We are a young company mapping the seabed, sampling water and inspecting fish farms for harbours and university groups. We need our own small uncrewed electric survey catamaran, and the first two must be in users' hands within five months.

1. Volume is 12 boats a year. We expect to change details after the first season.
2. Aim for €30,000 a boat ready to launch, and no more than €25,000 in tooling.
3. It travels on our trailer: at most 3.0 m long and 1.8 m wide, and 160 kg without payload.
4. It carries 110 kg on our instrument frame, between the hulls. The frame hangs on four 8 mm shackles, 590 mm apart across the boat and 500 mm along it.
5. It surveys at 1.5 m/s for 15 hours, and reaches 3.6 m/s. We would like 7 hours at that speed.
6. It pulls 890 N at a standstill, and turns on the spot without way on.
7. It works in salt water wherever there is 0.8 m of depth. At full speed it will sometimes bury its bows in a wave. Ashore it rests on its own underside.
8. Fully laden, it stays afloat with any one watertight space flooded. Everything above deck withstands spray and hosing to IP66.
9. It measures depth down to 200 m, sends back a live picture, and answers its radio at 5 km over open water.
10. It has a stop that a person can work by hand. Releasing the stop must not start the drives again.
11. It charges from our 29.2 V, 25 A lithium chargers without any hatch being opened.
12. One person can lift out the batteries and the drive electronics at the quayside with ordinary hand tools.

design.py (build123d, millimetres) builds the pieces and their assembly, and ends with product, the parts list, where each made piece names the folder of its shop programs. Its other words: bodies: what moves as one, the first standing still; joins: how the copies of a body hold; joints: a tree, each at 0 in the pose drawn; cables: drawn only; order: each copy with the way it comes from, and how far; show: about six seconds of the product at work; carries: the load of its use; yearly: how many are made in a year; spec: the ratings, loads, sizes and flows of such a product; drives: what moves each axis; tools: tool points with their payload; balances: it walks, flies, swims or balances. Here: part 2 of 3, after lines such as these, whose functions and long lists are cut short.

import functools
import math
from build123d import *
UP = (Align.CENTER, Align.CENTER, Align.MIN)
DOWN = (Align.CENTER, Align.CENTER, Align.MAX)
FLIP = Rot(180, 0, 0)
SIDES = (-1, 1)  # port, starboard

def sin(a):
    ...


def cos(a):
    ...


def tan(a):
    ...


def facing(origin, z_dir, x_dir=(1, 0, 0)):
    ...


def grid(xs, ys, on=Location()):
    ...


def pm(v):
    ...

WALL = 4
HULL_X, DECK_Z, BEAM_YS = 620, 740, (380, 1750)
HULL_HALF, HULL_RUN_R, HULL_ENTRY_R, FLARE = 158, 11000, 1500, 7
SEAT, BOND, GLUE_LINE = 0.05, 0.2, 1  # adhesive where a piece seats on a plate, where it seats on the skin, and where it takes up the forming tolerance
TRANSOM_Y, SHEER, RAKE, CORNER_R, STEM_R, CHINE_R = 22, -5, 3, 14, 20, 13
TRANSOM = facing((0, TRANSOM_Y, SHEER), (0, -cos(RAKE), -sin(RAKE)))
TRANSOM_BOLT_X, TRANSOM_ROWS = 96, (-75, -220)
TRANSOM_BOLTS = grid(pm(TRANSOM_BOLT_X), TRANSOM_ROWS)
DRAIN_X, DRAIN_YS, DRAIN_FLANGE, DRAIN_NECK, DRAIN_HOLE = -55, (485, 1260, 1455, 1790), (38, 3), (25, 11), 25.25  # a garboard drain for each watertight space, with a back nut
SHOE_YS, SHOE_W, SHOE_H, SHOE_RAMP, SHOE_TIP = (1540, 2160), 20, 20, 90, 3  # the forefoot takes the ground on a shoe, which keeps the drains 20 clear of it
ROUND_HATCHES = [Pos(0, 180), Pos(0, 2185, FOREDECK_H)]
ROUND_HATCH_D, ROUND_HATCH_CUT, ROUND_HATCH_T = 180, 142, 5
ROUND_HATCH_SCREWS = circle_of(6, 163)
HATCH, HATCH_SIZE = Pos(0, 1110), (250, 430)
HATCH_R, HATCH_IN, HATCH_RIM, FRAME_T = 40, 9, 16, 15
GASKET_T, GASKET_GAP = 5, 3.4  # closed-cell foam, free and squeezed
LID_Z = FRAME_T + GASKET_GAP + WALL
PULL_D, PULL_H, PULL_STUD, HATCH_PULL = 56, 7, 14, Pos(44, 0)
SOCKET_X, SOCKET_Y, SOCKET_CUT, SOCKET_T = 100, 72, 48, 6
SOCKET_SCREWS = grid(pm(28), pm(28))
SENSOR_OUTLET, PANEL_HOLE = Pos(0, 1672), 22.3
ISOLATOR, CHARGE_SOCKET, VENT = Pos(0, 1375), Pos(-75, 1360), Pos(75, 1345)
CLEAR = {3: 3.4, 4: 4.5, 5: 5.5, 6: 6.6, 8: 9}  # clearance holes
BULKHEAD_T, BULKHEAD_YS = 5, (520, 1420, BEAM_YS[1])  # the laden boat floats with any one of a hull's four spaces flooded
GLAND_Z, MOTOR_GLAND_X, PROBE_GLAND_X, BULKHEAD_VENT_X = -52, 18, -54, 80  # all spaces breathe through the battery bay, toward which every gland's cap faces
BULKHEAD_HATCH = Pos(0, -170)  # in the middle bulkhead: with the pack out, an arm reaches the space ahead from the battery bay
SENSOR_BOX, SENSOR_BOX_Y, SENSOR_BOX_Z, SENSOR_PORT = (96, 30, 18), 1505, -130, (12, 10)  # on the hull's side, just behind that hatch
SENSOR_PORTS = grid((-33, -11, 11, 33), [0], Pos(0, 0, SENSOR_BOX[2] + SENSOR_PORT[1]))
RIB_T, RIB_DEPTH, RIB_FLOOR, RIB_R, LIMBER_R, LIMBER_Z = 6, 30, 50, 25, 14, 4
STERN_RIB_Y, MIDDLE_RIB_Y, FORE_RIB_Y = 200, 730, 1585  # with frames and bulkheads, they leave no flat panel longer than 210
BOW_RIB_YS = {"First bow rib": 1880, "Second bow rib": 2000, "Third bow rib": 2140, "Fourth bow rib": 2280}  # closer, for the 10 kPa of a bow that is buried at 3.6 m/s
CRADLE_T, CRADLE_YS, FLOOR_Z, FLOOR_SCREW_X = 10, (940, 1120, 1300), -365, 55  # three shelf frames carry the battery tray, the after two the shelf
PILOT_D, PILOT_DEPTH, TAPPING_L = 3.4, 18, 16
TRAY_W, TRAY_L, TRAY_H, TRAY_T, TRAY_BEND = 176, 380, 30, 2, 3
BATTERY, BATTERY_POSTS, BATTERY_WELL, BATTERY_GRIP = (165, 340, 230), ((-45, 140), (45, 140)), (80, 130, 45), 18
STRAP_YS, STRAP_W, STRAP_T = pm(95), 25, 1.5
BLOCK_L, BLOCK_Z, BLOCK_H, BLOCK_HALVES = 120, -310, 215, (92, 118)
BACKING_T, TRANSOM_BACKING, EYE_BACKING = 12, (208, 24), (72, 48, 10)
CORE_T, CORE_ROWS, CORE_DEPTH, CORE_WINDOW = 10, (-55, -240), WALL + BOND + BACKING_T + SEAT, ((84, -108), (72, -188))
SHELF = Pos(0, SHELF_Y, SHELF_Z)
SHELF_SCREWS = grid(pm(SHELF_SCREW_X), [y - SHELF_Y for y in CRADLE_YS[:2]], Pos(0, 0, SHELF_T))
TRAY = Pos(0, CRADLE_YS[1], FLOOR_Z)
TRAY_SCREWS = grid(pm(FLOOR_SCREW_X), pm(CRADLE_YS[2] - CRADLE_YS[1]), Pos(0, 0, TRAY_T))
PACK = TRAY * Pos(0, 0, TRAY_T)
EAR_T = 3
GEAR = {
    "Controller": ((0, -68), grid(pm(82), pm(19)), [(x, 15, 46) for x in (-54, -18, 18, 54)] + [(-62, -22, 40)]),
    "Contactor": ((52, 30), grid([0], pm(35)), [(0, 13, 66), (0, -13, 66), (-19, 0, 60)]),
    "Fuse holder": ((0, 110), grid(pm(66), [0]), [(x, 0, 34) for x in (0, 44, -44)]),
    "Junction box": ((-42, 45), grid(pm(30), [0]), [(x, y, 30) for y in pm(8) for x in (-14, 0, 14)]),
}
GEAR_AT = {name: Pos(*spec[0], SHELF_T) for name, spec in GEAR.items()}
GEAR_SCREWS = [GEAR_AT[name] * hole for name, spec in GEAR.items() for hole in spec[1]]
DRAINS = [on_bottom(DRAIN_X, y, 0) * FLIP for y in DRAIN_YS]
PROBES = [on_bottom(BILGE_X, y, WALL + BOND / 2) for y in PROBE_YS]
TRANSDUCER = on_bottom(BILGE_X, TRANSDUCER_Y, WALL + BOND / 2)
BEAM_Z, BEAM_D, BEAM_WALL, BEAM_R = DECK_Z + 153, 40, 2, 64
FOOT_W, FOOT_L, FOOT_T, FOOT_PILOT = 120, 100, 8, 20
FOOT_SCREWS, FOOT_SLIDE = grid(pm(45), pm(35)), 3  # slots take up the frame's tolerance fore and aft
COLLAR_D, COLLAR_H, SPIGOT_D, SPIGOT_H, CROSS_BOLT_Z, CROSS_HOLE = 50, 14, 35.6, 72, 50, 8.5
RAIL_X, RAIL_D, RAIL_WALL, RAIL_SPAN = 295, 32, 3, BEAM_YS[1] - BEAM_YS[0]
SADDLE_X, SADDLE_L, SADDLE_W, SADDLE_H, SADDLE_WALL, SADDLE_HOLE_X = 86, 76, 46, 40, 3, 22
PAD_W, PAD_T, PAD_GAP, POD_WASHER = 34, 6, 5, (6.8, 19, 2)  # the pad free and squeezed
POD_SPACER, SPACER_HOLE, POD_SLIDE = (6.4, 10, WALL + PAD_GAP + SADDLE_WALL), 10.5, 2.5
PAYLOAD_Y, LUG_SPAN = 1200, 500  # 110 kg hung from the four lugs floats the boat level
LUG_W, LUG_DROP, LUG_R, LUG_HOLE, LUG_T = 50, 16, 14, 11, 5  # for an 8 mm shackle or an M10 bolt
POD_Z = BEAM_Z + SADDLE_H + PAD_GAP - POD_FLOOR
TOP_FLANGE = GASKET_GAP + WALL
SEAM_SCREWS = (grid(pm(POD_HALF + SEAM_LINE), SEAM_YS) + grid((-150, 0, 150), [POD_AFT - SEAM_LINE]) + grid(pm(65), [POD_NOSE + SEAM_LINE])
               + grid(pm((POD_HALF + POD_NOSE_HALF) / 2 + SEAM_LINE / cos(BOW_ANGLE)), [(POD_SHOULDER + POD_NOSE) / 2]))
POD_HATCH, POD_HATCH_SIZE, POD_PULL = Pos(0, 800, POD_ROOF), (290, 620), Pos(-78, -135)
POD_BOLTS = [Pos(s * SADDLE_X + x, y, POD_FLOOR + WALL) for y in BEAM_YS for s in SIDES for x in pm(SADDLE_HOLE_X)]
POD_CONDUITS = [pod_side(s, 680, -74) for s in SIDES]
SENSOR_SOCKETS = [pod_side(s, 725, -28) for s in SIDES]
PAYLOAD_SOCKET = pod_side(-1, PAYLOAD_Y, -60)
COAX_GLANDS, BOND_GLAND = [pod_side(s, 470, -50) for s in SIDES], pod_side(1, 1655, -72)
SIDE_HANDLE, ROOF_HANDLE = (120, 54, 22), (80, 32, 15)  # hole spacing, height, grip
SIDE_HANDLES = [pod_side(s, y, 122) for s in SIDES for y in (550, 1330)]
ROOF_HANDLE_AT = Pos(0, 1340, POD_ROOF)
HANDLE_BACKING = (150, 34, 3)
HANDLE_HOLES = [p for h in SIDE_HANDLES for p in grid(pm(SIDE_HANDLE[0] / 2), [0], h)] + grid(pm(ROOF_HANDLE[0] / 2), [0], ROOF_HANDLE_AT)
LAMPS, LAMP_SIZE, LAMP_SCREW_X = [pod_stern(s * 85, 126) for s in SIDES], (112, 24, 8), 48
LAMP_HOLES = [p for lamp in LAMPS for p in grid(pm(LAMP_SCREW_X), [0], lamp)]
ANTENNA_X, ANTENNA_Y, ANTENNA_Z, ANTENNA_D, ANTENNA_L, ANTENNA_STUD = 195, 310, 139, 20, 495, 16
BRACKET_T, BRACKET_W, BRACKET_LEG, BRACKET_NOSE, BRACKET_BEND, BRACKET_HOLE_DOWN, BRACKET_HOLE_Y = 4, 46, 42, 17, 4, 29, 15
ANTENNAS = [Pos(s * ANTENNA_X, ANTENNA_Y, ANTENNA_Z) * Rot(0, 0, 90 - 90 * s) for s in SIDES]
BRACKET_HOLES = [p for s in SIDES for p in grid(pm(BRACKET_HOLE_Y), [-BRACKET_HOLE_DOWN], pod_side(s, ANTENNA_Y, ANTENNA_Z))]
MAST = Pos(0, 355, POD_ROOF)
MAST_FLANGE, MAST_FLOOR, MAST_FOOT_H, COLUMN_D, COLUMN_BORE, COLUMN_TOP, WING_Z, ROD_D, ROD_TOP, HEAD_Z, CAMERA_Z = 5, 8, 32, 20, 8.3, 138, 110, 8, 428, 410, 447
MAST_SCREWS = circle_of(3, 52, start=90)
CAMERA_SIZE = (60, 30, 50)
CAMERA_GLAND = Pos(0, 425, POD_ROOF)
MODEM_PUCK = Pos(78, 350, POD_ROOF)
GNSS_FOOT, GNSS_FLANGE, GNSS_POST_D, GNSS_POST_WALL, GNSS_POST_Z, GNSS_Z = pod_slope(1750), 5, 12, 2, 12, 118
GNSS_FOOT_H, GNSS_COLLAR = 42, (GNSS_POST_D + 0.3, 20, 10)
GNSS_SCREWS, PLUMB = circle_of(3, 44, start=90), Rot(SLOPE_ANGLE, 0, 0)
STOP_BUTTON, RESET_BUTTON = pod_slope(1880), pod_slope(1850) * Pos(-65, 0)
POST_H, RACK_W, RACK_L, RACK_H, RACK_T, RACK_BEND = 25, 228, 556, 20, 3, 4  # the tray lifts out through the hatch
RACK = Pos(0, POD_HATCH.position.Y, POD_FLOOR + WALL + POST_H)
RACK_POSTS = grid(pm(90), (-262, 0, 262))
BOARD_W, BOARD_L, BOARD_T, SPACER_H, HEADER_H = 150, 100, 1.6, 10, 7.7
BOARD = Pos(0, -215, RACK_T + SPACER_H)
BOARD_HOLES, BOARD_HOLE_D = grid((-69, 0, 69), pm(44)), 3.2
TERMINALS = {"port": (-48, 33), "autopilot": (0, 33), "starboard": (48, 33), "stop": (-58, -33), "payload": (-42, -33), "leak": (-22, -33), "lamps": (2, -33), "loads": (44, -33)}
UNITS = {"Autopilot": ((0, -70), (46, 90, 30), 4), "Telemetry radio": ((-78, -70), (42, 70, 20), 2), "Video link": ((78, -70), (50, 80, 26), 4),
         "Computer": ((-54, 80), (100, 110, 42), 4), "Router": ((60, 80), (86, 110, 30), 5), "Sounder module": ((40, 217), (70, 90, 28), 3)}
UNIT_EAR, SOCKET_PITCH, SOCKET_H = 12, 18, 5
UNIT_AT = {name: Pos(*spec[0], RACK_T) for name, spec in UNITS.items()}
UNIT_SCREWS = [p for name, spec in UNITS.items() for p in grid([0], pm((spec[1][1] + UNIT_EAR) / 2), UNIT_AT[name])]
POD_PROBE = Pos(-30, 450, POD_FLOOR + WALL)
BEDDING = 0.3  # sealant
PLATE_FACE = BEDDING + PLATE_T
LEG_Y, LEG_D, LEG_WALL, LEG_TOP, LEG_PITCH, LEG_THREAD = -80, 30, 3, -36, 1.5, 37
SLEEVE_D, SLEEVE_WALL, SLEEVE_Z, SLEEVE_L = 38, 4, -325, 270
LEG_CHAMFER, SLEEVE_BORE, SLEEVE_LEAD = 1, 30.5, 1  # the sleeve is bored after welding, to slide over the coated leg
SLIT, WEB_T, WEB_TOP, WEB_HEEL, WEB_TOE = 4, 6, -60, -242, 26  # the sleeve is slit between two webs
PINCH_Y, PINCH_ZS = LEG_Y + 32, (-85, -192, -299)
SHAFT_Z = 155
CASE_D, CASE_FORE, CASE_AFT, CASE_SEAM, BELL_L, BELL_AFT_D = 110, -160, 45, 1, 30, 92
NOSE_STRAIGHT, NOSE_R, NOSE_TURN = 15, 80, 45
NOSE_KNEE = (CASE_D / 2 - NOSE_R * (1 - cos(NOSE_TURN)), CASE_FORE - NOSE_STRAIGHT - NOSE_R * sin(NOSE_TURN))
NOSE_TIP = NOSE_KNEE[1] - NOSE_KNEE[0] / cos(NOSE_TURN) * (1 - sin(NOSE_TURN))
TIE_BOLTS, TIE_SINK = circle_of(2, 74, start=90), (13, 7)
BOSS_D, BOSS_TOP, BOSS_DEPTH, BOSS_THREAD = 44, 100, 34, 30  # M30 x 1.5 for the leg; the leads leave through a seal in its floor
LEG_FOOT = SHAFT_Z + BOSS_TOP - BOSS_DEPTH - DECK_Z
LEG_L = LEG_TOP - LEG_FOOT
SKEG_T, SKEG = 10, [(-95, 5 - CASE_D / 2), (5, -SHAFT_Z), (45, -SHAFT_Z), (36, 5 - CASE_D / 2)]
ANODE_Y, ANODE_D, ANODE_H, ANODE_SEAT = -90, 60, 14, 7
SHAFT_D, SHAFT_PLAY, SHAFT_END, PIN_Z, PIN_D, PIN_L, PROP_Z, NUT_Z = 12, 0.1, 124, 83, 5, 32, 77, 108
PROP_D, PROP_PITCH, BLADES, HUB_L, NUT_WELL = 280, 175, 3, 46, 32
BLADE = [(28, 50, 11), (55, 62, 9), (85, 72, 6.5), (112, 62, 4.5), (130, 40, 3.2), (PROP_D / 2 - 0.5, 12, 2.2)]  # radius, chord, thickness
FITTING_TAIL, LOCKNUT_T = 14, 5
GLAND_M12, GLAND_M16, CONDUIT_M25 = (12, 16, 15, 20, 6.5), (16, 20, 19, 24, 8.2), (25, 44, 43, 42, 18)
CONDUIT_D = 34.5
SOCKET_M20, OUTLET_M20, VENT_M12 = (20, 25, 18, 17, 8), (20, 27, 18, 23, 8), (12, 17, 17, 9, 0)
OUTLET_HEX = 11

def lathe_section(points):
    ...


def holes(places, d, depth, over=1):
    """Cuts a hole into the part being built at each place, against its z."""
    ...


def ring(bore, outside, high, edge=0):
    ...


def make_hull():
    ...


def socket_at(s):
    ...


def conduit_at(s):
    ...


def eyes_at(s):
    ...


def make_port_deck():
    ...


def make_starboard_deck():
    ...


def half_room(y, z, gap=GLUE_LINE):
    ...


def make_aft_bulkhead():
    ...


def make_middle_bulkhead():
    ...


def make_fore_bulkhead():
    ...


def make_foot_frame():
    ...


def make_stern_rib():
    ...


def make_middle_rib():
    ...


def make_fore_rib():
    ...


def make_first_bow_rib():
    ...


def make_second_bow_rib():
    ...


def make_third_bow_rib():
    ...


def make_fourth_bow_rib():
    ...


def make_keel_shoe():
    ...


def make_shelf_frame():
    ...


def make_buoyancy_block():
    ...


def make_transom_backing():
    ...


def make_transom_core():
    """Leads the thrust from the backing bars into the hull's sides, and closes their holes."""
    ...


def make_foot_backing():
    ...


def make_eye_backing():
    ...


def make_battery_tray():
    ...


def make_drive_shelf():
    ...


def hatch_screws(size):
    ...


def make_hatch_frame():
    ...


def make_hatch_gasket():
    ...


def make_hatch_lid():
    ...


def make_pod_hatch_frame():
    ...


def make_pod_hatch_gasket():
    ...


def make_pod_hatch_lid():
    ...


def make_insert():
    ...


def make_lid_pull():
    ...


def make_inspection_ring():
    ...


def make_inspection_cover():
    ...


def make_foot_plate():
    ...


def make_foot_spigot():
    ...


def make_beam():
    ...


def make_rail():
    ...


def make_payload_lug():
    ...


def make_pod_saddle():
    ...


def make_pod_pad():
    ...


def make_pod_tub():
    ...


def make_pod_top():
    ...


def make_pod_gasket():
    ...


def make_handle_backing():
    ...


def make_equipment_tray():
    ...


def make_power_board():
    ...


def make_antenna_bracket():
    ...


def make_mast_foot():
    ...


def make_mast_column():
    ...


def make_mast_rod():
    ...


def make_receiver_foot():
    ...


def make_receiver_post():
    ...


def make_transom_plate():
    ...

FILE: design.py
def make_bracket_web():
    sleeve, foot = LEG_Y + math.sqrt(SLEEVE_D ** 2 - SLIT ** 2) / 2, SLEEVE_Z + 5
    plate = [(TRANSOM_Y - PLATE_FACE / cos(RAKE) - (z - SHEER) * tan(RAKE), z) for z in (WEB_HEEL, WEB_TOP)]
    with BuildPart() as web:
        with BuildSketch():
            Polygon((sleeve, foot), (sleeve + WEB_TOE, foot), *plate, (sleeve, WEB_TOP), align=None)
            with Locations(*[(PINCH_Y, z) for z in PINCH_ZS]):
                Circle(CLEAR[8] / 2, mode=Mode.SUBTRACT)
        extrude(amount=WEB_T)
    return web.part


def make_leg_sleeve():
    with BuildPart() as sleeve:
        add(ring(SLEEVE_BORE, SLEEVE_D, SLEEVE_L))
        chamfer(sleeve.edges().group_by(Axis.Z)[0].sort_by(SortBy.RADIUS)[0], SLEEVE_LEAD)
        Box(SLIT, SLEEVE_D, SLEEVE_L, align=(Align.CENTER, Align.MIN, Align.MIN), mode=Mode.SUBTRACT)
    return sleeve.part


def make_leg():
    with BuildPart() as leg:
        add(ring(LEG_D - 2 * LEG_WALL, LEG_D, LEG_L))  # M30 x 1.5 at the foot
        chamfer(leg.edges().group_by(Axis.Z)[0].sort_by(SortBy.RADIUS)[-1], LEG_CHAMFER)
        chamfer(leg.edges().group_by(Axis.Z)[-1].sort_by(SortBy.RADIUS)[-1], LEG_CHAMFER)
    return leg.part


# ---- Thruster ----
ANODE_AT = facing((SKEG_T / 2, ANODE_Y, 0), (1, 0, 0), (0, 1, 0))
BOSS_MOUTH = facing((0, BOSS_TOP, 0), (0, 1, 0))


def make_thruster_case():
    r, tail = CASE_D / 2, CASE_AFT + BELL_L
    seams = [p for z in (CASE_FORE, CASE_AFT) for p in ((r, z - CASE_SEAM), (r - CASE_SEAM, z), (r, z + CASE_SEAM))]
    with BuildPart() as case:
        with BuildSketch(Plane.XZ):
            with BuildLine():
                Polyline((r, CASE_FORE - NOSE_STRAIGHT), *seams, (r, CASE_AFT + 6), (BELL_AFT_D / 2, tail), (0, tail), (0, NOSE_TIP))
                TangentArc((0, NOSE_TIP), NOSE_KNEE, tangent=(1, 0))
                TangentArc((r, CASE_FORE - NOSE_STRAIGHT), NOSE_KNEE, tangent=(0, -1))
            make_face()
        revolve(axis=Axis.Z)
        with Locations(BOSS_MOUTH):
            Cylinder(BOSS_D / 2, BOSS_TOP, align=DOWN)
        with BuildSketch(Plane.ZY) as skeg:
            Polygon(*SKEG, align=None)
            fillet(skeg.vertices().group_by(Axis.Y)[0], 8)
        extrude(amount=SKEG_T / 2, both=True)
        holes([BOSS_MOUTH], LEG_D, BOSS_DEPTH)
        holes([ANODE_AT], 6, SKEG_T + 1)  # M6
        holes([Pos(0, 0, tail)], SHAFT_D + SHAFT_PLAY, tail - CASE_FORE)
        holes([p * Pos(0, 0, tail) for p in TIE_BOLTS], *TIE_SINK)
        for p in TIE_BOLTS:
            extrude(p * hexagon(8, tail - TIE_SINK[1]), amount=4)  # heads of the tie bolts
    return case.part


def make_thruster_shaft():
    r = SHAFT_D / 2
    with BuildPart() as shaft:  # M10 at the aft end; the armature, bearings and seals stay undrawn
        revolve(lathe_section([(0, CASE_FORE), (r, CASE_FORE), (r, NUT_Z - 5), (5, NUT_Z - 2), (5, SHAFT_END - 1), (4, SHAFT_END), (0, SHAFT_END)]), Axis.Z)
        holes([facing((r, 0, PIN_Z), (1, 0, 0), (0, 1, 0))], PIN_D, SHAFT_D + 1)
    return shaft.part


def make_anode():
    with BuildPart() as anode:
        revolve(lathe_section([(0, 0), (ANODE_D / 2, 0), (ANODE_D / 2, 4), (ANODE_D / 2 - 12, ANODE_H), (0, ANODE_H)]), Axis.Z)
        holes([Pos(0, 0, ANODE_H)], CLEAR[6], ANODE_H)
        holes([Pos(0, 0, ANODE_H)], 12, ANODE_H - ANODE_SEAT)
    return anode.part


def make_propeller():
    with BuildPart() as blade:
        for r, chord, thick in BLADE:
            with BuildSketch(Plane((r, 0, 19 + r / 20), (0, 1, 0), (1, 0, 0))):
                with Locations((r * r / 1500, 0)):
                    Ellipse(chord / 2, thick / 2, rotation=math.degrees(math.atan(PROP_PITCH / (2 * math.pi * max(r, 36)))))
        loft()
    with BuildPart() as propeller:
        with BuildSketch(Plane.XZ):
            with BuildLine():
                Polyline((31, HUB_L), (0, HUB_L), (0, 0), (BELL_AFT_D / 2 - 1, 0))
                RadiusArc((BELL_AFT_D / 2 - 1, 0), (31, HUB_L), -130)
            make_face()
        revolve(axis=Axis.Z)
        with PolarLocations(0, BLADES, start_angle=90):
            add(blade.part)
        holes([Pos(0, 0, HUB_L)], SHAFT_D + 0.3, HUB_L)
        holes([Pos(0, 0, HUB_L)], NUT_WELL, HUB_L + PROP_Z - NUT_Z)
        Box(PIN_L + 1, PIN_D + 0.4, PIN_Z + PIN_D / 2 - PROP_Z, align=UP, mode=Mode.SUBTRACT)  # takes the drive pin
    return propeller.part


def make_drive_pin():
    with BuildPart() as pin:
        Cylinder(PIN_D / 2, PIN_L, align=UP)
        chamfer(pin.edges().filter_by(GeomType.CIRCLE), 0.5)
    return pin.part


# ---- Fasteners ----
CAP_HEAD = {3: (5.5, 3, 2.5), 4: (7, 4, 3), 5: (8.5, 5, 4), 6: (10, 6, 5), 8: (13, 8, 6)}
BUTTON_HEAD = {3: (5.7, 1.65, 2), 4: (7.6, 2.2, 2.5), 5: (9.5, 2.75, 3), 6: (10.5, 3.3, 4), 8: (14, 4.4, 5)}
NUTS = {4: (7, 3.2, 5), 6: (10, 5.2, 7), 8: (13, 6.8, 9.2), 10: (16, 8.4, 11.4)}
WASHERS = {8: (8.4, 16, 1.6), 10: (10.5, 20, 2)}
LARGE_WASHERS = {6: (6.4, 18, 1.6), 8: (8.4, 24, 2)}


def hexagon(flats, z=0):
    with BuildSketch(Plane.XY.offset(z)) as shape:
        RegularPolygon(flats / 2, 6, major_radius=False)
    return shape.sketch


def shank(d, length):
    return [(0, -length), (0.4 * d, -length), (d / 2, 0.1 * d - length), (d / 2, 0)]


def socket_screw(d, length, heads):
    head, high, key = heads[d]
    crown = [(head / 2, 0.9 * high), (0.45 * head, high)] if heads is CAP_HEAD else [(head / 2, 0.15 * high), (0.44 * head, 0.45 * high), (0.33 * key + 0.12 * head + 0.5, high)]
    with BuildPart() as screw:
        revolve(lathe_section([*shank(d, length), (head / 2, 0), *crown, (0, high)]), Axis.Z)
        extrude(hexagon(key, high), amount=-0.55 * high, mode=Mode.SUBTRACT)
    return screw.part


def hex_bolt(d, length):
    with BuildPart() as bolt:
        revolve(lathe_section([*shank(d, length), (0, 0)]), Axis.Z)
        extrude(hexagon(NUTS[d][0]), amount=0.66 * d)
    return bolt.part


def lock_nut(d):
    flats, high, whole = NUTS[d]
    with BuildPart() as nut:
        extrude(hexagon(flats), amount=high)
        with Locations((0, 0, high)):
            Cone(0.47 * flats, 0.4 * flats, whole - high, align=UP)
        Cylinder(d / 2, whole, align=UP, mode=Mode.SUBTRACT)
    return nut.part


def washer(d):
    return ring(*WASHERS[d])


def make_tapping_screw():
    with BuildPart() as screw:
        revolve(lathe_section([(0, -TAPPING_L), (0.4, -TAPPING_L), (2.1, 3.4 - TAPPING_L), (2.1, 0), (4, 0), (4, 2), (2.6, 3.5), (0, 3.5)]), Axis.Z)
        with Locations((0, 0, 3.5)):
            Box(4, 0.9, 3, mode=Mode.SUBTRACT)
            Box(0.9, 4, 3, mode=Mode.SUBTRACT)
    return screw.part


WING_SHANK = 10


def make_wing_screw():
    with BuildPart() as screw:
        revolve(lathe_section([*shank(5, WING_SHANK), (5.5, 0), (4, 7), (0, 7)]), Axis.Z)
        with BuildSketch(Plane.XZ):
            with Locations((0, 7)):
                SlotOverall(50, 10)
        extrude(amount=3, both=True)
    return screw.part


def make_eye_bolt():
    with BuildPart() as eye:
        revolve(lathe_section([*shank(8, 13), (10, 0), (10, 2.7), (2.3, 6), (0, 6)]), Axis.Z)
        with Locations(Location((0, 0, 18.2), (90, 0, 0))):
            Torus(13.9, 3.9)
    return eye.part


def make_board_spacer():
    with BuildPart() as spacer:
        revolve(lathe_section([*shank(3, 6), (0, 0)]), Axis.Z)
        extrude(hexagon(5.5), amount=SPACER_H)
        holes([Pos(0, 0, SPACER_H)], 3, 7)
    return spacer.part


def make_bonding_post():
    with BuildPart() as post:
        revolve(lathe_section([(0, 0), (19, 0), (19, 1.5), (6, 1.5), (6, POST_H), (0, POST_H)]), Axis.Z)
        holes([Pos(0, 0, POST_H)], 5, 14)
    return post.part


# ---- Fittings and plugs ----
def fitting(size, hex_high=5):
    thread, flats, body, high, bore = size
    with BuildPart() as part:
        Cylinder(body / 2, high, align=UP)
        if size not in (SOCKET_M20, OUTLET_M20):
            fillet(part.edges().group_by(Axis.Z)[-1], min(3, high / 4))
        extrude(hexagon(flats), amount=hex_high)
        Cylinder(thread / 2, FITTING_TAIL, align=DOWN)
        if bore:
            holes([Pos(0, 0, high)], bore, high + FITTING_TAIL)
        if size is CONDUIT_M25:
            holes([Pos(0, 0, high)], CONDUIT_D + 0.4, 24)
    return part.part


def fitting_nut(thread):
    with BuildPart() as nut:
        extrude(hexagon(thread + 6), amount=LOCKNUT_T)
        Cylinder(thread / 2, LOCKNUT_T, align=UP, mode=Mode.SUBTRACT)
    return nut.part


DRAIN_THREAD, DRAIN_HEAD = 20, (28, 2)


def make_drain_socket():
    (flange, t), (neck, deep) = DRAIN_FLANGE, DRAIN_NECK
    with BuildPart() as socket:
        revolve(lathe_section([(DRAIN_THREAD / 2, -deep), (neck / 2, -deep), (neck / 2, 0), (flange / 2, 0), (flange / 2, 1), (flange / 2 - 2, t), (DRAIN_THREAD / 2, t)]), Axis.Z)
    return socket.part


def make_drain_plug():
    head, high = DRAIN_HEAD
    with BuildPart() as plug:
        revolve(lathe_section([*shank(DRAIN_THREAD, DRAIN_FLANGE[1] + DRAIN_NECK[1]), (head / 2, 0), (head / 2, high - 1), (head / 2 - 3, high), (0, high)]), Axis.Z)
        extrude(hexagon(8, high), amount=-7, mode=Mode.SUBTRACT)
    return plug.part


SENSOR_PLUG_TOP, OUTLET_PLUG_TOP, MOTOR_PLUG_TOP, BOOT_TOP, SOCKET_TAIL, CUFF_H = 88, 52, 102, 160, 32, 38
FLAP_D, FLAP_T, FLAP_Y, FLAP_Z, FLAP_HINGE = 66, 12, 38, 68, (16, 28)  # the socket's lid stands open ahead of the plug


def make_socket_cap():
    with BuildPart() as cap:
        revolve(lathe_section([(9, 6), (12, 6), (12, SOCKET_M20[3] + 1), (11, SOCKET_M20[3] + 2), (0, SOCKET_M20[3] + 2), (0, SOCKET_M20[3]), (9, SOCKET_M20[3])]), Axis.Z)
    return cap.part


def make_socket_lid():
    wide, low = FLAP_HINGE
    with BuildPart() as flap:
        with Locations(facing((0, FLAP_Y, FLAP_Z), (0, -1, 0))):
            Cylinder(FLAP_D / 2, FLAP_T, align=DOWN)
        with Locations((0, FLAP_Y + FLAP_T / 2, low)):
            Box(wide, FLAP_T, FLAP_Z - low, align=UP)
        holes([facing((0, FLAP_Y, FLAP_Z), (0, -1, 0))], FLAP_D - 10, FLAP_T - 3)
    return flap.part


def make_sensor_plug():
    with BuildPart() as plug:
        revolve(lathe_section([(9, 6), (14, 6), (14, 28), (12, 30), (12, 62), (7, SENSOR_PLUG_TOP), (3.6, SENSOR_PLUG_TOP), (3.6, SOCKET_M20[3]), (9, SOCKET_M20[3])]), Axis.Z)
    return plug.part


def make_outlet_plug():
    low, seat = OUTLET_HEX + 1, OUTLET_M20[3]
    with BuildPart() as plug:
        revolve(lathe_section([(9, low), (14, low), (14, 30), (11, 32), (11, 42), (6, OUTLET_PLUG_TOP), (3.6, OUTLET_PLUG_TOP), (3.6, seat), (9, seat)]), Axis.Z)
    return plug.part


def make_deck_socket():
    with BuildPart() as socket:
        with BuildSketch():
            RectangleRounded(72, 72, 8)
        extrude(amount=SOCKET_T)
        revolve(lathe_section([(0, -SOCKET_TAIL), (23, -SOCKET_TAIL), (23, SOCKET_T), (32, SOCKET_T), (26, 24), (26, 32), (29, 32), (29, 44), (22.2, 44), (22.2, 14), (0, 14)]), Axis.Z)
        with BuildSketch(Plane.YZ):  # horn for the lid's hinge
            Polygon((24, SOCKET_T), (34, SOCKET_T), (FLAP_Y + FLAP_T, FLAP_HINGE[1] - 8), (FLAP_Y + FLAP_T, FLAP_HINGE[1]), (24, FLAP_HINGE[1]), align=None)
        extrude(amount=FLAP_HINGE[0] / 2, both=True)
        holes([p * Pos(0, 0, SOCKET_T) for p in SOCKET_SCREWS], CLEAR[4], SOCKET_T)
        holes([Pos(x, 0, -SOCKET_TAIL) * FLIP for x in pm(9)], 8, 14)  # screw terminals
    return socket.part


def make_motor_plug():
    with BuildPart() as plug:
        revolve(lathe_section([(0, 15), (22, 15), (22, 44), (28.5, 44), (28.5, 48), (26, 48), (26, 58), (29, 62), (29, 80), (25, 90), (20, 94), (20, MOTOR_PLUG_TOP),
                               (15.2, MOTOR_PLUG_TOP), (15.2, 70), (0, 70)]), Axis.Z)
    return plug.part


def make_plug_boot():
    with BuildPart() as boot:  # shrunk over the plug's neck and the conduit
        revolve(lathe_section([(20, 94), (22, 94), (22, 124), (20, 146), (17, BOOT_TOP), (15.2, BOOT_TOP), (15.2, MOTOR_PLUG_TOP), (20, MOTOR_PLUG_TOP)]), Axis.Z)
    return boot.part


def make_bayonet_ring():
    with BuildPart() as part:
        revolve(lathe_section([(29, 32), (34, 32), (34, 50), (32, 52), (26.2, 52), (26.2, 48), (29, 48)]), Axis.Z)
        with Locations((0, 0, 33)):
            with PolarLocations(35, 12):
                Cylinder(2, 20, align=UP, mode=Mode.SUBTRACT)
    return part.part


def make_leg_cuff():
    with BuildPart() as cuff:
        revolve(lathe_section([(LEG_D / 2 + 0.1, -18), (19, -18), (19, CUFF_H - 21), (17, CUFF_H - 18), (15.2, CUFF_H - 18), (15.2, 2), (12, 2), (12, 0), (LEG_D / 2 + 0.1, 0)]), Axis.Z)
        with Locations(*[(0, 0, z) for z in (-12, 0, 12)]):
            Torus(18.5, 1.8)  # ribs
    return cuff.part


def handle(size):
    spacing, high, grip = size
    with BuildPart() as part:
        with BuildLine(Plane.XZ):
            FilletPolyline((-spacing / 2, 0), (-spacing / 2, high - grip / 2), (spacing / 2, high - grip / 2), (spacing / 2, 0), radius=0.85 * grip)
        with BuildSketch(Plane((-spacing / 2, 0, 0))):
            Circle(grip / 2)
        sweep()
        holes([Pos(x, 0) * FLIP for x in pm(spacing / 2)], 6, 12)
    return part.part


# ---- Bought electrics ----
def make_battery():
    with BuildPart() as pack:
        with BuildSketch():
            RectangleRounded(*BATTERY[:2], 8)
        extrude(amount=BATTERY[2])
        fillet(pack.edges().group_by(Axis.Z)[0] + pack.edges().group_by(Axis.Z)[-1], 4)
        with Locations(*[(x, y, BATTERY[2]) for x, y in BATTERY_POSTS]):
            Cylinder(11, 4, align=UP)
            Cylinder(4, 14, align=UP)
        with Locations((0, 0, BATTERY[2])):
            Box(*BATTERY_WELL, align=DOWN, mode=Mode.SUBTRACT)
        with Locations((0, 0, BATTERY[2] - BATTERY_GRIP / 2 - 1)):
            Cylinder(BATTERY_GRIP / 2, BATTERY_WELL[1] + 2, rotation=(90, 0, 0))  # carrying handle
    return pack.part


def make_strap():
    top = TRAY_T + BATTERY[2]
    with BuildPart() as strap:
        with BuildSketch(Plane.XZ, mode=Mode.PRIVATE) as inner:
            Polygon((-TRAY_W / 2, 0), (TRAY_W / 2, 0), (TRAY_W / 2, TRAY_H + 1), (BATTERY[0] / 2 + 0.1, top), (-BATTERY[0] / 2 - 0.1, top), (-TRAY_W / 2, TRAY_H + 1), align=None)
            fillet(inner.vertices().group_by(Axis.Y)[0] + inner.vertices().group_by(Axis.Y)[-1], 3.5)
        with BuildSketch(Plane.XZ):
            add(inner.sketch_local)
            offset(amount=STRAP_T)
            add(inner.sketch_local, mode=Mode.SUBTRACT)
        extrude(amount=STRAP_W / 2, both=True)
        with Locations((0, 0, top + 0.5)):
            Box(42, STRAP_W + 8, 12, align=UP)  # cam buckle
    return strap.part


def gear_fixings(name, base, stud):
    """Adds the foot, the screw holes and the terminals to the unit being built."""
    _, screws, terminals = GEAR[name]
    Box(*base, EAR_T, align=UP)
    holes([p * Pos(0, 0, EAR_T) for p in screws], CLEAR[4], EAR_T)
    with Locations(*terminals):
        Cylinder(stud / 2, 14, align=DOWN)


def make_controller():
    with BuildPart() as case:
        Box(148, 80, 34, align=UP)
        with Locations((10, -20, 34)):
            with GridLocations(10, 0, 11, 1):
                Box(3, 36, 8, align=UP)  # fins
        gear_fixings("Controller", (176, 80), 6)
    return case.part


def make_contactor():
    with BuildPart() as case:
        Cylinder(28, 54, align=UP)
        fillet(case.edges().group_by(Axis.Z)[-1], 3)
        gear_fixings("Contactor", (24, 82), 8)
    return case.part


ISOLATOR_NECK, ISOLATOR_STUDS = 7, grid([44], pm(15), Pos(0, 0, -34))


def make_isolator():
    with BuildPart() as case:
        with Locations((0, 0, -WALL)):
            Box(60, 60, 45, align=DOWN)
            Cylinder(11, WALL + ISOLATOR_NECK, align=UP)
        Box(20, 7, ISOLATOR_NECK + 9, align=UP)  # key
        with Locations(*[p * Rot(0, 90, 0) for p in ISOLATOR_STUDS]):
            Cylinder(4, 14, align=DOWN)
    return case.part


def make_fuse_holder():
    with BuildPart() as case:
        Box(112, 30, 22, align=UP)
        with GridLocations(44, 0, 2, 1):
            Box(24, 16, 30, align=UP)  # the fuses
        gear_fixings("Fuse holder", (144, 30), 8)
    return case.part


def make_junction_box():
    with BuildPart() as case:
        Box(48, 36, 24, align=UP)
        gear_fixings("Junction box", (72, 36), 10)
    return case.part


def unit_sockets(name):
    _, (_, _, high), count = UNITS[name]
    return [Pos(0, SOCKET_PITCH * (k - (count - 1) / 2), high + SOCKET_H) for k in range(count)]


def unit(name):
    _, (wide, long, high), _ = UNITS[name]
    with BuildPart() as case:
        with BuildSketch():
            RectangleRounded(wide, long, 5)
        extrude(amount=high)
        chamfer(case.edges().group_by(Axis.Z)[-1], 2)
        Box(wide - 12, long + 2 * UNIT_EAR, EAR_T, align=UP)
        holes(grid([0], pm((long + UNIT_EAR) / 2), Pos(0, 0, EAR_T)), CLEAR[4], EAR_T)
        with Locations(*unit_sockets(name)):
            Box(16, 11, SOCKET_H, align=DOWN)
        if wide > 80:
            with Locations(*[(s * x, 0, high) for s in SIDES for x in (18, 26, 34)]):
                Box(3, long - 16, 4, align=UP)  # fins
    return case.part


PROBE_H, TRANSDUCER_H = 14, 42


def make_leak_probe():
    with BuildPart() as probe:
        Box(22, 30, PROBE_H, align=UP)
        with Locations(*[(x, 17, 2) for x in pm(5)]):
            Box(2, 8, 2)  # electrodes
    return probe.part


def make_sensor_box():
    with BuildPart() as box:
        with BuildSketch():
            RectangleRounded(*SENSOR_BOX[:2], 4)
        extrude(amount=SENSOR_BOX[2])
        with Locations(*SENSOR_PORTS):
            Cylinder(SENSOR_PORT[0] / 2, SENSOR_PORT[1], align=DOWN)
    return box.part


TRANSDUCER_TOP = TRANSDUCER.inverse() * Pos(TRANSDUCER.position) * Pos(0, 0, TRANSDUCER_H)  # plumb on its wedge

def make_transducer():
    with BuildPart() as puck:
        with Locations(TRANSDUCER_TOP):
            Cylinder(27, 60, align=DOWN)
        split(bisect_by=Plane.XY)
    return puck.part


def make_lamp_body():
    with BuildPart() as body:
        with BuildSketch():
            SlotOverall(*LAMP_SIZE[:2])
        extrude(amount=LAMP_SIZE[2])
        chamfer(body.edges().group_by(Axis.Z)[-1], 2)
        holes(grid(pm(LAMP_SCREW_X), [0], Pos(0, 0, LAMP_SIZE[2])), CLEAR[4], LAMP_SIZE[2])
    return body.part


def make_lamp_lens():
    with BuildPart() as lens:
        with BuildSketch():
            RectangleRounded(78, 14, 4)
        extrude(amount=1.5)
        with Locations((0, 0, 1.5)):
            with GridLocations(12.5, 0, 6, 1):
                Cone(5.5, 3, 3.5, align=UP)
    return lens.part


ANTENNA_TAIL, FERRULE_H, CAP_H = 24, 14, 22


def make_antenna_base():
    with BuildPart() as base:  # N-type bulkhead socket
        revolve(lathe_section([(0, -ANTENNA_TAIL), (ANTENNA_STUD / 2, -ANTENNA_TAIL), (ANTENNA_STUD / 2, 0), (12, 0), (12, FERRULE_H - 2), (10, FERRULE_H), (0, FERRULE_H)]), Axis.Z)
    return base.part


def make_antenna():
    with BuildPart() as radome:
        Cylinder(ANTENNA_D / 2, ANTENNA_L - FERRULE_H - 3, align=UP)
    return radome.part


def make_antenna_cap():
    with BuildPart() as cap:
        Cylinder(ANTENNA_D / 2 + 1.5, CAP_H, align=DOWN)
        fillet(cap.edges().group_by(Axis.Z)[-1], 3)
        with Locations((0, 0, -3)):
            Cylinder(ANTENNA_D / 2, CAP_H, align=DOWN, mode=Mode.SUBTRACT)
    return cap.part


def make_camera_head():
    high = CAMERA_Z - HEAD_Z
    with BuildPart() as head:  # 1/4-20 UNC stud
        revolve(lathe_section([(0, 0), (7, 0), (15, 12), (15, 24), (11, 27), (11, high - 5), (14, high - 5), (14, high), (3.175, high), (3.175, high + 5), (0, high + 5)]), Axis.Z)
        with Locations((14, 0, 17)):
            Cylinder(5, 14, rotation=(0, 90, 0))  # clamp knob
        holes([FLIP], ROD_D + 0.1, ROD_TOP - HEAD_Z)
    return head.part


SCREEN = (42, 36)


def make_camera():
    wide, deep, high = CAMERA_SIZE
    with BuildPart() as camera:
        Box(wide, deep, high, align=UP)
        fillet(camera.edges().filter_by(Axis.Y), 6)
        with Locations((12, deep / 2, 0.6 * high)):
            Cylinder(13, 14, rotation=(90, 0, 0))  # lens
        with Locations((-3, -deep / 2, high / 2)):
            Box(SCREEN[0], 2, SCREEN[1], mode=Mode.SUBTRACT)
        holes([FLIP], 6.35, 7)
    return camera.part


def make_camera_screen():
    with BuildPart() as screen:
        Box(SCREEN[0], 1, SCREEN[1])
    return screen.part


def make_modem_puck():
    with BuildPart() as puck:
        revolve(lathe_section([(0, -FITTING_TAIL), (6, -FITTING_TAIL), (6, 0), (38, 0), (38, 5), (34, 9), (0, 10)]), Axis.Z)
    return puck.part


def make_receiver():
    with BuildPart() as puck:
        revolve(lathe_section([(0, 6), (GNSS_POST_D / 2 + 0.05, 6), (GNSS_POST_D / 2 + 0.05, -8), (9, -8), (14, 3), (35, 6), (35, 11), (30, 14), (0, 15)]), Axis.Z)
    return puck.part


STOP_DEEP = 47


def make_stop_button():
    with BuildPart() as button:
        with Locations((0, 0, 20)):
            Cylinder(20, 19, align=UP)
        fillet(button.edges().group_by(Axis.Z)[-1], 9)
        revolve(lathe_section([(0, -13), (11, -13), (11, 0), (14.75, 0), (14.75, 11), (9, 11), (9, 20), (0, 20)]), Axis.Z)
        with Locations((0, 0, -13)):
            Box(15, 15, STOP_DEEP - 13, align=DOWN)  # contact block
    return button.part


def make_reset_button():
    with BuildPart() as button:  # flush in its bezel
        revolve(lathe_section([(0, -13), (11, -13), (11, 0), (14.75, 0), (14.75, 9), (13, 11), (11.5, 11), (11.5, 10), (0, 10)]), Axis.Z)
        with Locations((0, 0, -13)):
            Box(15, 15, STOP_DEEP - 13, align=DOWN)  # contact block
    return button.part


# ---- Where the pieces go ----
HULLS = [Pos(s * HULL_X, 0, DECK_Z) for s in SIDES]
THRUSTERS = [facing((s * HULL_X, LEG_Y, SHAFT_Z), (0, -1, 0)) for s in SIDES]
POD = Pos(0, 0, POD_Z)
ACROSS = Rot(90, 0, 0)  # a plate that stands across the hull, its thickness aft


def across(y, t):
    return Pos(0, y + t / 2) * ACROSS


def toward_bay(y, x):
    """A gland's place on the face of the bulkhead at y that looks toward the battery hatch."""
    return across(y, BULKHEAD_T) * Pos(x, GLAND_Z) * (FLIP if y < HATCH.position.Y else Pos(0, 0, BULKHEAD_T))


AFT_BULKHEAD, MIDDLE_BULKHEAD, FORE_BULKHEAD = (across(y, BULKHEAD_T) for y in BULKHEAD_YS)
GLANDS_AFT = [toward_bay(BULKHEAD_YS[0], x) for x in pm(MOTOR_GLAND_X)]
PROBE_GLANDS, BULKHEAD_VENTS = ([h * toward_bay(y, x) for h in HULLS for y in BULKHEAD_YS] for x in (PROBE_GLAND_X, BULKHEAD_VENT_X))
INNER_HATCHES = [h * MIDDLE_BULKHEAD * BULKHEAD_HATCH * Pos(0, 0, BULKHEAD_T) for h in HULLS]
SENSOR_BOX_AT = facing((-half_room(SENSOR_BOX_Y, SENSOR_BOX_Z, BOND / 2), SENSOR_BOX_Y, SENSOR_BOX_Z), (cos(FLARE), 0, sin(FLARE)), (0, 1, 0))
FEET = [h * Pos(0, y) for h in HULLS for y in BEAM_YS]
SADDLES = [Pos(s * SADDLE_X, y, BEAM_Z + SADDLE_H) * Rot(0, 0, 90) for y in BEAM_YS for s in SIDES]
LUGS = [facing((x - LUG_T / 2, PAYLOAD_Y + y, BEAM_Z - RAIL_D / 2), (1, 0, 0), (0, 1, 0)) for x in pm(RAIL_X) for y in pm(LUG_SPAN / 2)]
SOCKETS = [h * socket_at(s) for h, s in zip(HULLS, SIDES)]
DECK_CONDUITS = [h * conduit_at(s) for h, s in zip(HULLS, SIDES)]
EYES = [h * p for h, s in zip(HULLS, SIDES) for p in eyes_at(s)]
PINCH_GRIP = SLIT + 2 * WEB_T
PINCH_BOLTS = [h * facing((PINCH_GRIP / 2, PINCH_Y, z), (1, 0, 0), (0, 1, 0)) for h in HULLS for z in PINCH_ZS]
CROSS_BOLTS = [f * facing((0, -BEAM_D / 2, FOOT_T + CROSS_BOLT_Z), (0, -1, 0)) for f in FEET]
LIDS = [h * HATCH * Pos(0, 0, LID_Z) * Rot(0, 0, 90 + 90 * s) for h, s in zip(HULLS, SIDES)]  # the pulls lie inboard
POD_LID = POD * POD_HATCH * Pos(0, 0, LID_Z)
PULLS = [p * HATCH_PULL for p in LIDS] + [POD_LID * POD_PULL]


def each(frames, *places):
    return [f * p for f in frames for p in places]


def up(places, z):
    return [p * Pos(0, 0, z) for p in places]


def under(places, z):
    return [p * Pos(0, 0, -z) * FLIP for p in places]


def copies(piece, places):
    return [p * piece for p in places]


def in_pod(*places):
    return each([POD], *places)


INSPECTION_HOLES = each(each(HULLS, *ROUND_HATCHES), *ROUND_HATCH_SCREWS)
SOCKET_HOLES = each(SOCKETS, *SOCKET_SCREWS)
MAST_HOLES = in_pod(*[MAST * p for p in MAST_SCREWS], *[GNSS_FOOT * p for p in GNSS_SCREWS])
POD_GLANDS = in_pod(*COAX_GLANDS, CAMERA_GLAND, BOND_GLAND)
CAPPED_SOCKETS = each(HULLS, CHARGE_SOCKET) + in_pod(PAYLOAD_SOCKET)
CONDUIT_ENDS = DECK_CONDUITS + in_pod(*POD_CONDUITS)
HATCH_TOPS = each(each(HULLS, HATCH), *hatch_screws(HATCH_SIZE)) + in_pod(*[POD_HATCH * p for p in hatch_screws(POD_HATCH_SIZE)])
SQUEEZE = (GASKET_GAP - GASKET_T) / 2

if __name__ == "__main__":
    assembly = Compound(children=[
        *copies(make_hull(), HULLS),  # Hull
        HULLS[0] * make_port_deck(),  # Port deck-1
        HULLS[1] * make_starboard_deck(),  # Starboard deck-1
        *copies(make_aft_bulkhead(), each(HULLS, AFT_BULKHEAD)),  # Aft bulkhead
        *copies(make_middle_bulkhead(), each(HULLS, MIDDLE_BULKHEAD)),  # Middle bulkhead
        *copies(make_fore_bulkhead(), each(HULLS, FORE_BULKHEAD)),  # Fore bulkhead
        *copies(make_foot_frame(), each(HULLS, across(BEAM_YS[0], RIB_T))),  # Foot frame
        *copies(make_stern_rib(), each(HULLS, across(STERN_RIB_Y, RIB_T))),  # Stern rib
        *copies(make_middle_rib(), each(HULLS, across(MIDDLE_RIB_Y, RIB_T))),  # Middle rib
        *copies(make_fore_rib(), each(HULLS, across(FORE_RIB_Y, RIB_T))),  # Fore rib
        *copies(make_first_bow_rib(), each(HULLS, across(BOW_RIB_YS["First bow rib"], RIB_T))),  # First bow rib
        *copies(make_second_bow_rib(), each(HULLS, across(BOW_RIB_YS["Second bow rib"], RIB_T))),  # Second bow rib
        *copies(make_third_bow_rib(), each(HULLS, across(BOW_RIB_YS["Third bow rib"], RIB_T))),  # Third bow rib
        *copies(make_fourth_bow_rib(), each(HULLS, across(BOW_RIB_YS["Fourth bow rib"], RIB_T))),  # Fourth bow rib
        *copies(make_keel_shoe(), each(HULLS, facing((-SHOE_W / 2, 0, 0), (1, 0, 0), (0, 1, 0)))),  # Keel shoe
        *copies(make_shelf_frame(), each(HULLS, *[across(y, CRADLE_T) for y in CRADLE_YS])),  # Shelf frame
        *copies(make_buoyancy_block(), each(HULLS, AFT_BULKHEAD * Pos(0, BLOCK_Z, BULKHEAD_T), FORE_BULKHEAD * Pos(0, BLOCK_Z, -BLOCK_L))),  # Buoyancy block
        *copies(make_transom_backing(), each(HULLS, *[TRANSOM * Pos(0, row, -WALL - BOND - BACKING_T) for row in TRANSOM_ROWS])),  # Transom backing
        *copies(make_transom_core(), each(HULLS, TRANSOM * Pos(0, 0, -CORE_DEPTH - CORE_T))),  # Transom core
        *copies(make_foot_backing(), up(FEET, -WALL - BACKING_T)),  # Foot backing
        *copies(make_battery_tray(), each(HULLS, TRAY)),  # Battery tray
        *copies(make_drive_shelf(), each(HULLS, SHELF)),  # Drive shelf
        *copies(make_tapping_screw(), each(HULLS, *[TRAY * p for p in TRAY_SCREWS], *[SHELF * p for p in SHELF_SCREWS])),  # Tray screw
        *copies(make_battery(), each(HULLS, PACK)),  # Battery
        *copies(make_strap(), each(HULLS, *[TRAY * Pos(0, y) for y in STRAP_YS])),  # Battery strap
        *copies(make_controller(), each(HULLS, SHELF * GEAR_AT["Controller"])),  # Controller
        *copies(make_contactor(), each(HULLS, SHELF * GEAR_AT["Contactor"])),  # Contactor
        *copies(make_isolator(), each(HULLS, ISOLATOR)),  # Isolator
        *copies(fitting_nut(22), each(HULLS, ISOLATOR)),  # Isolator nut
        *copies(make_fuse_holder(), each(HULLS, SHELF * GEAR_AT["Fuse holder"])),  # Fuse holder
        *copies(make_junction_box(), each(HULLS, SHELF * GEAR_AT["Junction box"])),  # Junction box
        *copies(socket_screw(4, 8, CAP_HEAD), up(each(each(HULLS, SHELF), *GEAR_SCREWS) + each(in_pod(RACK), *UNIT_SCREWS), EAR_T)),  # Unit screw
        *copies(make_leak_probe(), each(HULLS, *PROBES) + [HULLS[0] * TRANSDUCER, POD * POD_PROBE]),  # Leak probe
        HULLS[1] * TRANSDUCER * make_transducer(),  # Transducer-1
        *copies(make_sensor_box(), each(HULLS, SENSOR_BOX_AT)),  # Sensor box
        *copies(fitting(GLAND_M16), each(HULLS, *GLANDS_AFT)),  # Bulkhead gland
        *copies(fitting_nut(16), under(each(HULLS, *GLANDS_AFT), BULKHEAD_T)),  # Bulkhead gland nut
        *copies(make_drain_socket(), up(each(HULLS, *DRAINS), SEAT)),  # Drain socket
        *copies(make_drain_plug(), up(each(HULLS, *DRAINS), SEAT + DRAIN_FLANGE[1])),  # Drain plug
        *copies(fitting_nut(DRAIN_NECK[0]), under(each(HULLS, *DRAINS), WALL + BOND / 2)),  # Drain nut
        *copies(fitting(OUTLET_M20, OUTLET_HEX), each(HULLS, SENSOR_OUTLET)),  # Sensor outlet
        *copies(make_outlet_plug(), each(HULLS, SENSOR_OUTLET)),  # Outlet plug
        *copies(fitting(SOCKET_M20), CAPPED_SOCKETS[:2]),  # Charge socket
        CAPPED_SOCKETS[2] * fitting(SOCKET_M20),  # Payload socket-1
        *copies(make_socket_cap(), CAPPED_SOCKETS),  # Socket cap
        *copies(fitting_nut(20), under(each(HULLS, SENSOR_OUTLET) + in_pod(*SENSOR_SOCKETS) + CAPPED_SOCKETS, WALL)),  # Locknut M20
        *copies(fitting(VENT_M12), each(HULLS, VENT) + BULKHEAD_VENTS),  # Vent
        *copies(fitting(GLAND_M12), POD_GLANDS + PROBE_GLANDS),  # Gland
        *copies(fitting_nut(12), under(POD_GLANDS + each(HULLS, VENT) + in_pod(MODEM_PUCK), WALL) + under(PROBE_GLANDS + BULKHEAD_VENTS, BULKHEAD_T)),  # Locknut M12
        *copies(fitting(CONDUIT_M25), CONDUIT_ENDS),  # Conduit fitting
        *copies(fitting_nut(25), under(CONDUIT_ENDS, WALL)),  # Locknut M25
        *copies(make_inspection_ring(), each(HULLS, *ROUND_HATCHES) + INNER_HATCHES),  # Inspection ring
        *copies(make_inspection_cover(), each(HULLS, *ROUND_HATCHES) + INNER_HATCHES),  # Inspection cover
        *copies(socket_screw(4, 16, BUTTON_HEAD), up(each(INNER_HATCHES, *ROUND_HATCH_SCREWS), ROUND_HATCH_T)),  # Bulkhead screw
        *copies(lock_nut(4), under(each(INNER_HATCHES, *ROUND_HATCH_SCREWS), BULKHEAD_T)),  # Bulkhead nut
        *copies(make_deck_socket(), SOCKETS),  # Deck socket
        *copies(make_socket_lid(), SOCKETS),  # Socket lid
        *copies(make_motor_plug(), SOCKETS),  # Motor plug
        *copies(make_bayonet_ring(), SOCKETS),  # Bayonet ring
        *copies(make_plug_boot(), SOCKETS),  # Plug boot
        *copies(socket_screw(4, 16, BUTTON_HEAD), up(INSPECTION_HOLES, ROUND_HATCH_T) + up(SOCKET_HOLES, SOCKET_T)),  # Deck screw
        *copies(lock_nut(4), under(INSPECTION_HOLES + SOCKET_HOLES, WALL)),  # Deck nut
        *copies(make_eye_bolt(), EYES),  # Eye bolt
        *copies(make_eye_backing(), up(EYES, -WALL - EYE_BACKING[2])),  # Eye backing
        *copies(make_hatch_frame(), each(HULLS, HATCH)),  # Hatch frame
        *copies(make_hatch_gasket(), up(each(HULLS, HATCH), FRAME_T + SQUEEZE)),  # Hatch gasket
        *copies(make_hatch_lid(), LIDS),  # Hatch lid
        *copies(make_insert(), up(HATCH_TOPS, FRAME_T)),  # Hatch insert
        *copies(socket_screw(5, 16, BUTTON_HEAD), up(HATCH_TOPS, LID_Z)),  # Hatch screw
        *copies(make_lid_pull(), PULLS),  # Lid pull
        *copies(lock_nut(6), under(PULLS, WALL)),  # Pull nut
        *copies(make_foot_plate(), FEET),  # Foot plate
        *copies(make_foot_spigot(), up(FEET, FOOT_T)),  # Foot spigot
        *copies(washer(8), up(each(FEET, *FOOT_SCREWS), FOOT_T)),  # Foot washer
        *copies(socket_screw(8, 25, BUTTON_HEAD), up(each(FEET, *FOOT_SCREWS), FOOT_T + WASHERS[8][2])),  # Foot screw
        *copies(make_beam(), [Pos(0, y, BEAM_Z) for y in BEAM_YS]),  # Beam
        *copies(hex_bolt(8, 50), CROSS_BOLTS),  # Beam bolt
        *copies(lock_nut(8), under(CROSS_BOLTS, BEAM_D)),  # Beam nut
        *copies(make_rail(), [facing((x, sum(BEAM_YS) / 2, BEAM_Z), (1, 0, 0), (0, 1, 0)) for x in pm(RAIL_X)]),  # Rail
        *copies(make_payload_lug(), LUGS),  # Payload lug
        *copies(make_pod_saddle(), under(SADDLES, 0)),  # Pod saddle
        *copies(make_pod_pad(), up(SADDLES, (PAD_GAP - PAD_T) / 2)),  # Pod pad
        POD * make_pod_tub(),  # Pod tub-1
        *copies(ring(*POD_SPACER), under(in_pod(*POD_BOLTS), 0)),  # Pod spacer
        *copies(ring(*POD_WASHER), in_pod(*POD_BOLTS)),  # Pod washer
        *copies(socket_screw(6, 25, CAP_HEAD), up(in_pod(*POD_BOLTS), POD_WASHER[2])),  # Pod bolt
        *copies(ring(*LARGE_WASHERS[6]), under(in_pod(*POD_BOLTS), POD_SPACER[2])),  # Saddle washer
        *copies(lock_nut(6), under(in_pod(*POD_BOLTS), POD_SPACER[2] + LARGE_WASHERS[6][2])),  # Pod nut
        *copies(make_bonding_post(), up(each(in_pod(RACK), *RACK_POSTS), -POST_H)),  # Bonding post
        POD * RACK * make_equipment_tray(),  # Equipment tray-1
        *copies(socket_screw(5, 12, BUTTON_HEAD), up(each(in_pod(RACK), *RACK_POSTS), RACK_T)),  # Rack screw
        *copies(make_board_spacer(), up(each(in_pod(RACK * BOARD), *BOARD_HOLES), -SPACER_H)),  # Board spacer
        POD * RACK * BOARD * make_power_board(),  # Power board-1
        *copies(socket_screw(3, 6, CAP_HEAD), up(each(in_pod(RACK * BOARD), *BOARD_HOLES), BOARD_T)),  # Board screw
        POD * RACK * UNIT_AT["Autopilot"] * unit("Autopilot"),  # Autopilot-1
        POD * RACK * UNIT_AT["Telemetry radio"] * unit("Telemetry radio"),  # Telemetry radio-1
        POD * RACK * UNIT_AT["Video link"] * unit("Video link"),  # Video link-1
        POD * RACK * UNIT_AT["Computer"] * unit("Computer"),  # Computer-1
        POD * RACK * UNIT_AT["Router"] * unit("Router"),  # Router-1
        POD * RACK * UNIT_AT["Sounder module"] * unit("Sounder module"),  # Sounder module-1
        *copies(fitting(SOCKET_M20), in_pod(*SENSOR_SOCKETS)),  # Sensor socket
        *copies(make_sensor_plug(), in_pod(*SENSOR_SOCKETS)),  # Sensor plug
        POD * Pos(0, 0, SQUEEZE) * make_pod_gasket(),  # Pod gasket-1
        POD * make_pod_top(),  # Pod top-1
        *copies(socket_screw(4, 20, BUTTON_HEAD), up(in_pod(*SEAM_SCREWS), TOP_FLANGE)),  # Seam screw
        *copies(lock_nut(4), under(in_pod(*SEAM_SCREWS), WALL)),  # Seam nut
        POD * POD_HATCH * make_pod_hatch_frame(),  # Pod hatch frame-1
        POD * POD_HATCH * Pos(0, 0, FRAME_T + SQUEEZE) * make_pod_hatch_gasket(),  # Pod hatch gasket-1
        POD_LID * make_pod_hatch_lid(),  # Pod hatch lid-1
        *copies(handle(SIDE_HANDLE), in_pod(*SIDE_HANDLES)),  # Side handle
        POD * ROOF_HANDLE_AT * handle(ROOF_HANDLE),  # Roof handle-1
        *copies(make_handle_backing(), under(in_pod(*SIDE_HANDLES, ROOF_HANDLE_AT), WALL)),  # Handle backing
        *copies(socket_screw(6, 16, CAP_HEAD), under(in_pod(*HANDLE_HOLES), WALL + HANDLE_BACKING[2])),  # Handle screw
        *copies(make_lamp_body(), in_pod(*LAMPS)),  # Lamp body
        *copies(make_lamp_lens(), up(in_pod(*LAMPS), LAMP_SIZE[2])),  # Lamp lens
        *copies(socket_screw(4, 20, BUTTON_HEAD), up(in_pod(*LAMP_HOLES), LAMP_SIZE[2])),  # Lamp screw
        *copies(make_antenna_bracket(), in_pod(*ANTENNAS)),  # Antenna bracket
        *copies(socket_screw(4, 16, BUTTON_HEAD), up(in_pod(*BRACKET_HOLES), BRACKET_T)),  # Bracket screw
        *copies(make_antenna_base(), in_pod(*ANTENNAS)),  # Antenna base
        *copies(make_antenna(), up(in_pod(*ANTENNAS), FERRULE_H)),  # Antenna
        *copies(make_antenna_cap(), up(in_pod(*ANTENNAS), ANTENNA_L)),  # Antenna cap
        *copies(fitting_nut(ANTENNA_STUD), under(in_pod(*ANTENNAS), BRACKET_T)),  # Antenna nut
        POD * MAST * make_mast_foot(),  # Mast foot-1
        POD * MAST * Pos(0, 0, MAST_FLOOR) * make_mast_column(),  # Mast column-1
        POD * MAST * Pos(0, 0, MAST_FLOOR) * make_mast_rod(),  # Mast rod-1
        POD * MAST * facing((0, -ROD_D / 2 - WING_SHANK, WING_Z), (0, -1, 0)) * make_wing_screw(),  # Wing screw-1
        POD * MAST * Pos(0, 0, HEAD_Z) * make_camera_head(),  # Camera head-1
        POD * MAST * Pos(0, 0, CAMERA_Z) * make_camera(),  # Camera-1
        POD * MAST * Pos(-3, 0.5 - CAMERA_SIZE[1] / 2, CAMERA_Z + CAMERA_SIZE[2] / 2) * make_camera_screen(),  # Camera screen-1
        POD * GNSS_FOOT * make_receiver_foot(),  # Receiver foot-1
        POD * GNSS_FOOT * PLUMB * Pos(0, 0, GNSS_POST_Z) * make_receiver_post(),  # Receiver post-1
        POD * GNSS_FOOT * PLUMB * Pos(0, 0, GNSS_FOOT_H) * ring(*GNSS_COLLAR, 0.5),  # Post collar-1
        POD * GNSS_FOOT * PLUMB * Pos(0, 0, GNSS_Z) * make_receiver(),  # Receiver-1
        *copies(socket_screw(4, 16, BUTTON_HEAD), up(MAST_HOLES, MAST_FLANGE)),  # Mast screw
        *copies(lock_nut(4), under(in_pod(*LAMP_HOLES, *BRACKET_HOLES) + MAST_HOLES, WALL)),  # Top nut
        POD * MODEM_PUCK * make_modem_puck(),  # Modem antenna-1
        POD * STOP_BUTTON * make_stop_button(),  # Stop button-1
        *copies(fitting_nut(22), under(in_pod(STOP_BUTTON), WALL)),  # Stop button nut
        POD * RESET_BUTTON * make_reset_button(),  # Reset button-1
        *copies(fitting_nut(22), under(in_pod(RESET_BUTTON), WALL)),  # Reset button nut
        *copies(make_transom_plate(), up(each(HULLS, TRANSOM), BEDDING)),  # Transom plate
        *copies(make_bracket_web(), each(HULLS, *[facing((x, 0, 0), (1, 0, 0), (0, 1, 0)) for x in (-SLIT / 2 - WEB_T, SLIT / 2)])),  # Bracket web
        *copies(make_leg_sleeve(), each(HULLS, Pos(0, LEG_Y, SLEEVE_Z))),  # Leg sleeve
        *copies(ring(*LARGE_WASHERS[8]), up(each(each(HULLS, TRANSOM), *TRANSOM_BOLTS), PLATE_FACE)),  # Transom washer
        *copies(hex_bolt(8, 25), up(each(each(HULLS, TRANSOM), *TRANSOM_BOLTS), PLATE_FACE + LARGE_WASHERS[8][2])),  # Transom bolt
        *copies(make_leg(), each(HULLS, Pos(0, LEG_Y, LEG_FOOT))),  # Leg
        *copies(washer(8), PINCH_BOLTS + under(PINCH_BOLTS, PINCH_GRIP)),  # Pinch washer
        *copies(socket_screw(8, 30, CAP_HEAD), up(PINCH_BOLTS, WASHERS[8][2])),  # Pinch bolt
        *copies(lock_nut(8), under(PINCH_BOLTS, PINCH_GRIP + WASHERS[8][2])),  # Pinch nut
        *copies(make_leg_cuff(), each(HULLS, Pos(0, LEG_Y, LEG_TOP))),  # Leg cuff
        *copies(make_thruster_case(), THRUSTERS),  # Thruster case
        *copies(make_thruster_shaft(), THRUSTERS),  # Thruster shaft
        *copies(make_anode(), each(THRUSTERS, ANODE_AT)),  # Anode
        *copies(socket_screw(6, 16, CAP_HEAD), up(each(THRUSTERS, ANODE_AT), ANODE_SEAT)),  # Anode screw
        *copies(make_drive_pin(), each(THRUSTERS, facing((-PIN_L / 2, 0, PIN_Z), (1, 0, 0), (0, 1, 0)))),  # Drive pin
        *copies(make_propeller(), up(THRUSTERS, PROP_Z)),  # Propeller
        *copies(washer(10), up(THRUSTERS, NUT_Z)),  # Propeller washer
        *copies(lock_nut(10), up(THRUSTERS, NUT_Z + WASHERS[10][2])),  # Propeller nut
    ])

# ---- Cables ----
def spot(place, z=0):
    return (place * Pos(0, 0, z)).position


def eased(r, *corners):
    """Points and directions along straights whose corners are rounded to r."""
    corners = [Vector(c) for c in corners]
    ways = [(b - a).normalized() for a, b in zip(corners, corners[1:])]
    points = [(corners[0], ways[0])]
    for corner, before, after in zip(corners[1:], ways, ways[1:]):
        lead = r * tan(before.get_angle(after) / 2)
        points += [(corner - before * lead, before), (corner + after * lead, after)] if lead > 0.5 else []
    return points + [(corners[-1], ways[-1])]


def cable(d, colour, points):
    points = [p for p, q in zip(points, points[1:] + [None]) if not q or (p[0] - q[0]).length > 0.5]
    return {"d": d, "finish": colour, "through": [["boat", [round(v, 2) for v in p], [round(v, 4) for v in way.normalized()]] for p, way in points]}


def lead(d, colour, *corners):
    return cable(d, colour, eased(3.2 * d, *corners))


def over(place, z):
    return Vector(place.position.X, place.position.Y, z)


def arch(d, colour, a, b, z):
    return lead(d, colour, spot(a), over(a, z), over(b, z), spot(b))


def pod_socket(name, k):
    return POD * RACK * UNIT_AT[name] * unit_sockets(name)[k]


def pod_terminal(name, x=0):
    return POD * RACK * BOARD * Pos(TERMINALS[name][0] + x, TERMINALS[name][1], BOARD_T + HEADER_H)


def drop(place, z):
    return over(place, POD_Z + z), spot(place)


RED, BLACK, GREY, YELLOW = "red plastic", "black rubber", "grey plastic", "#d8b820 plastic"
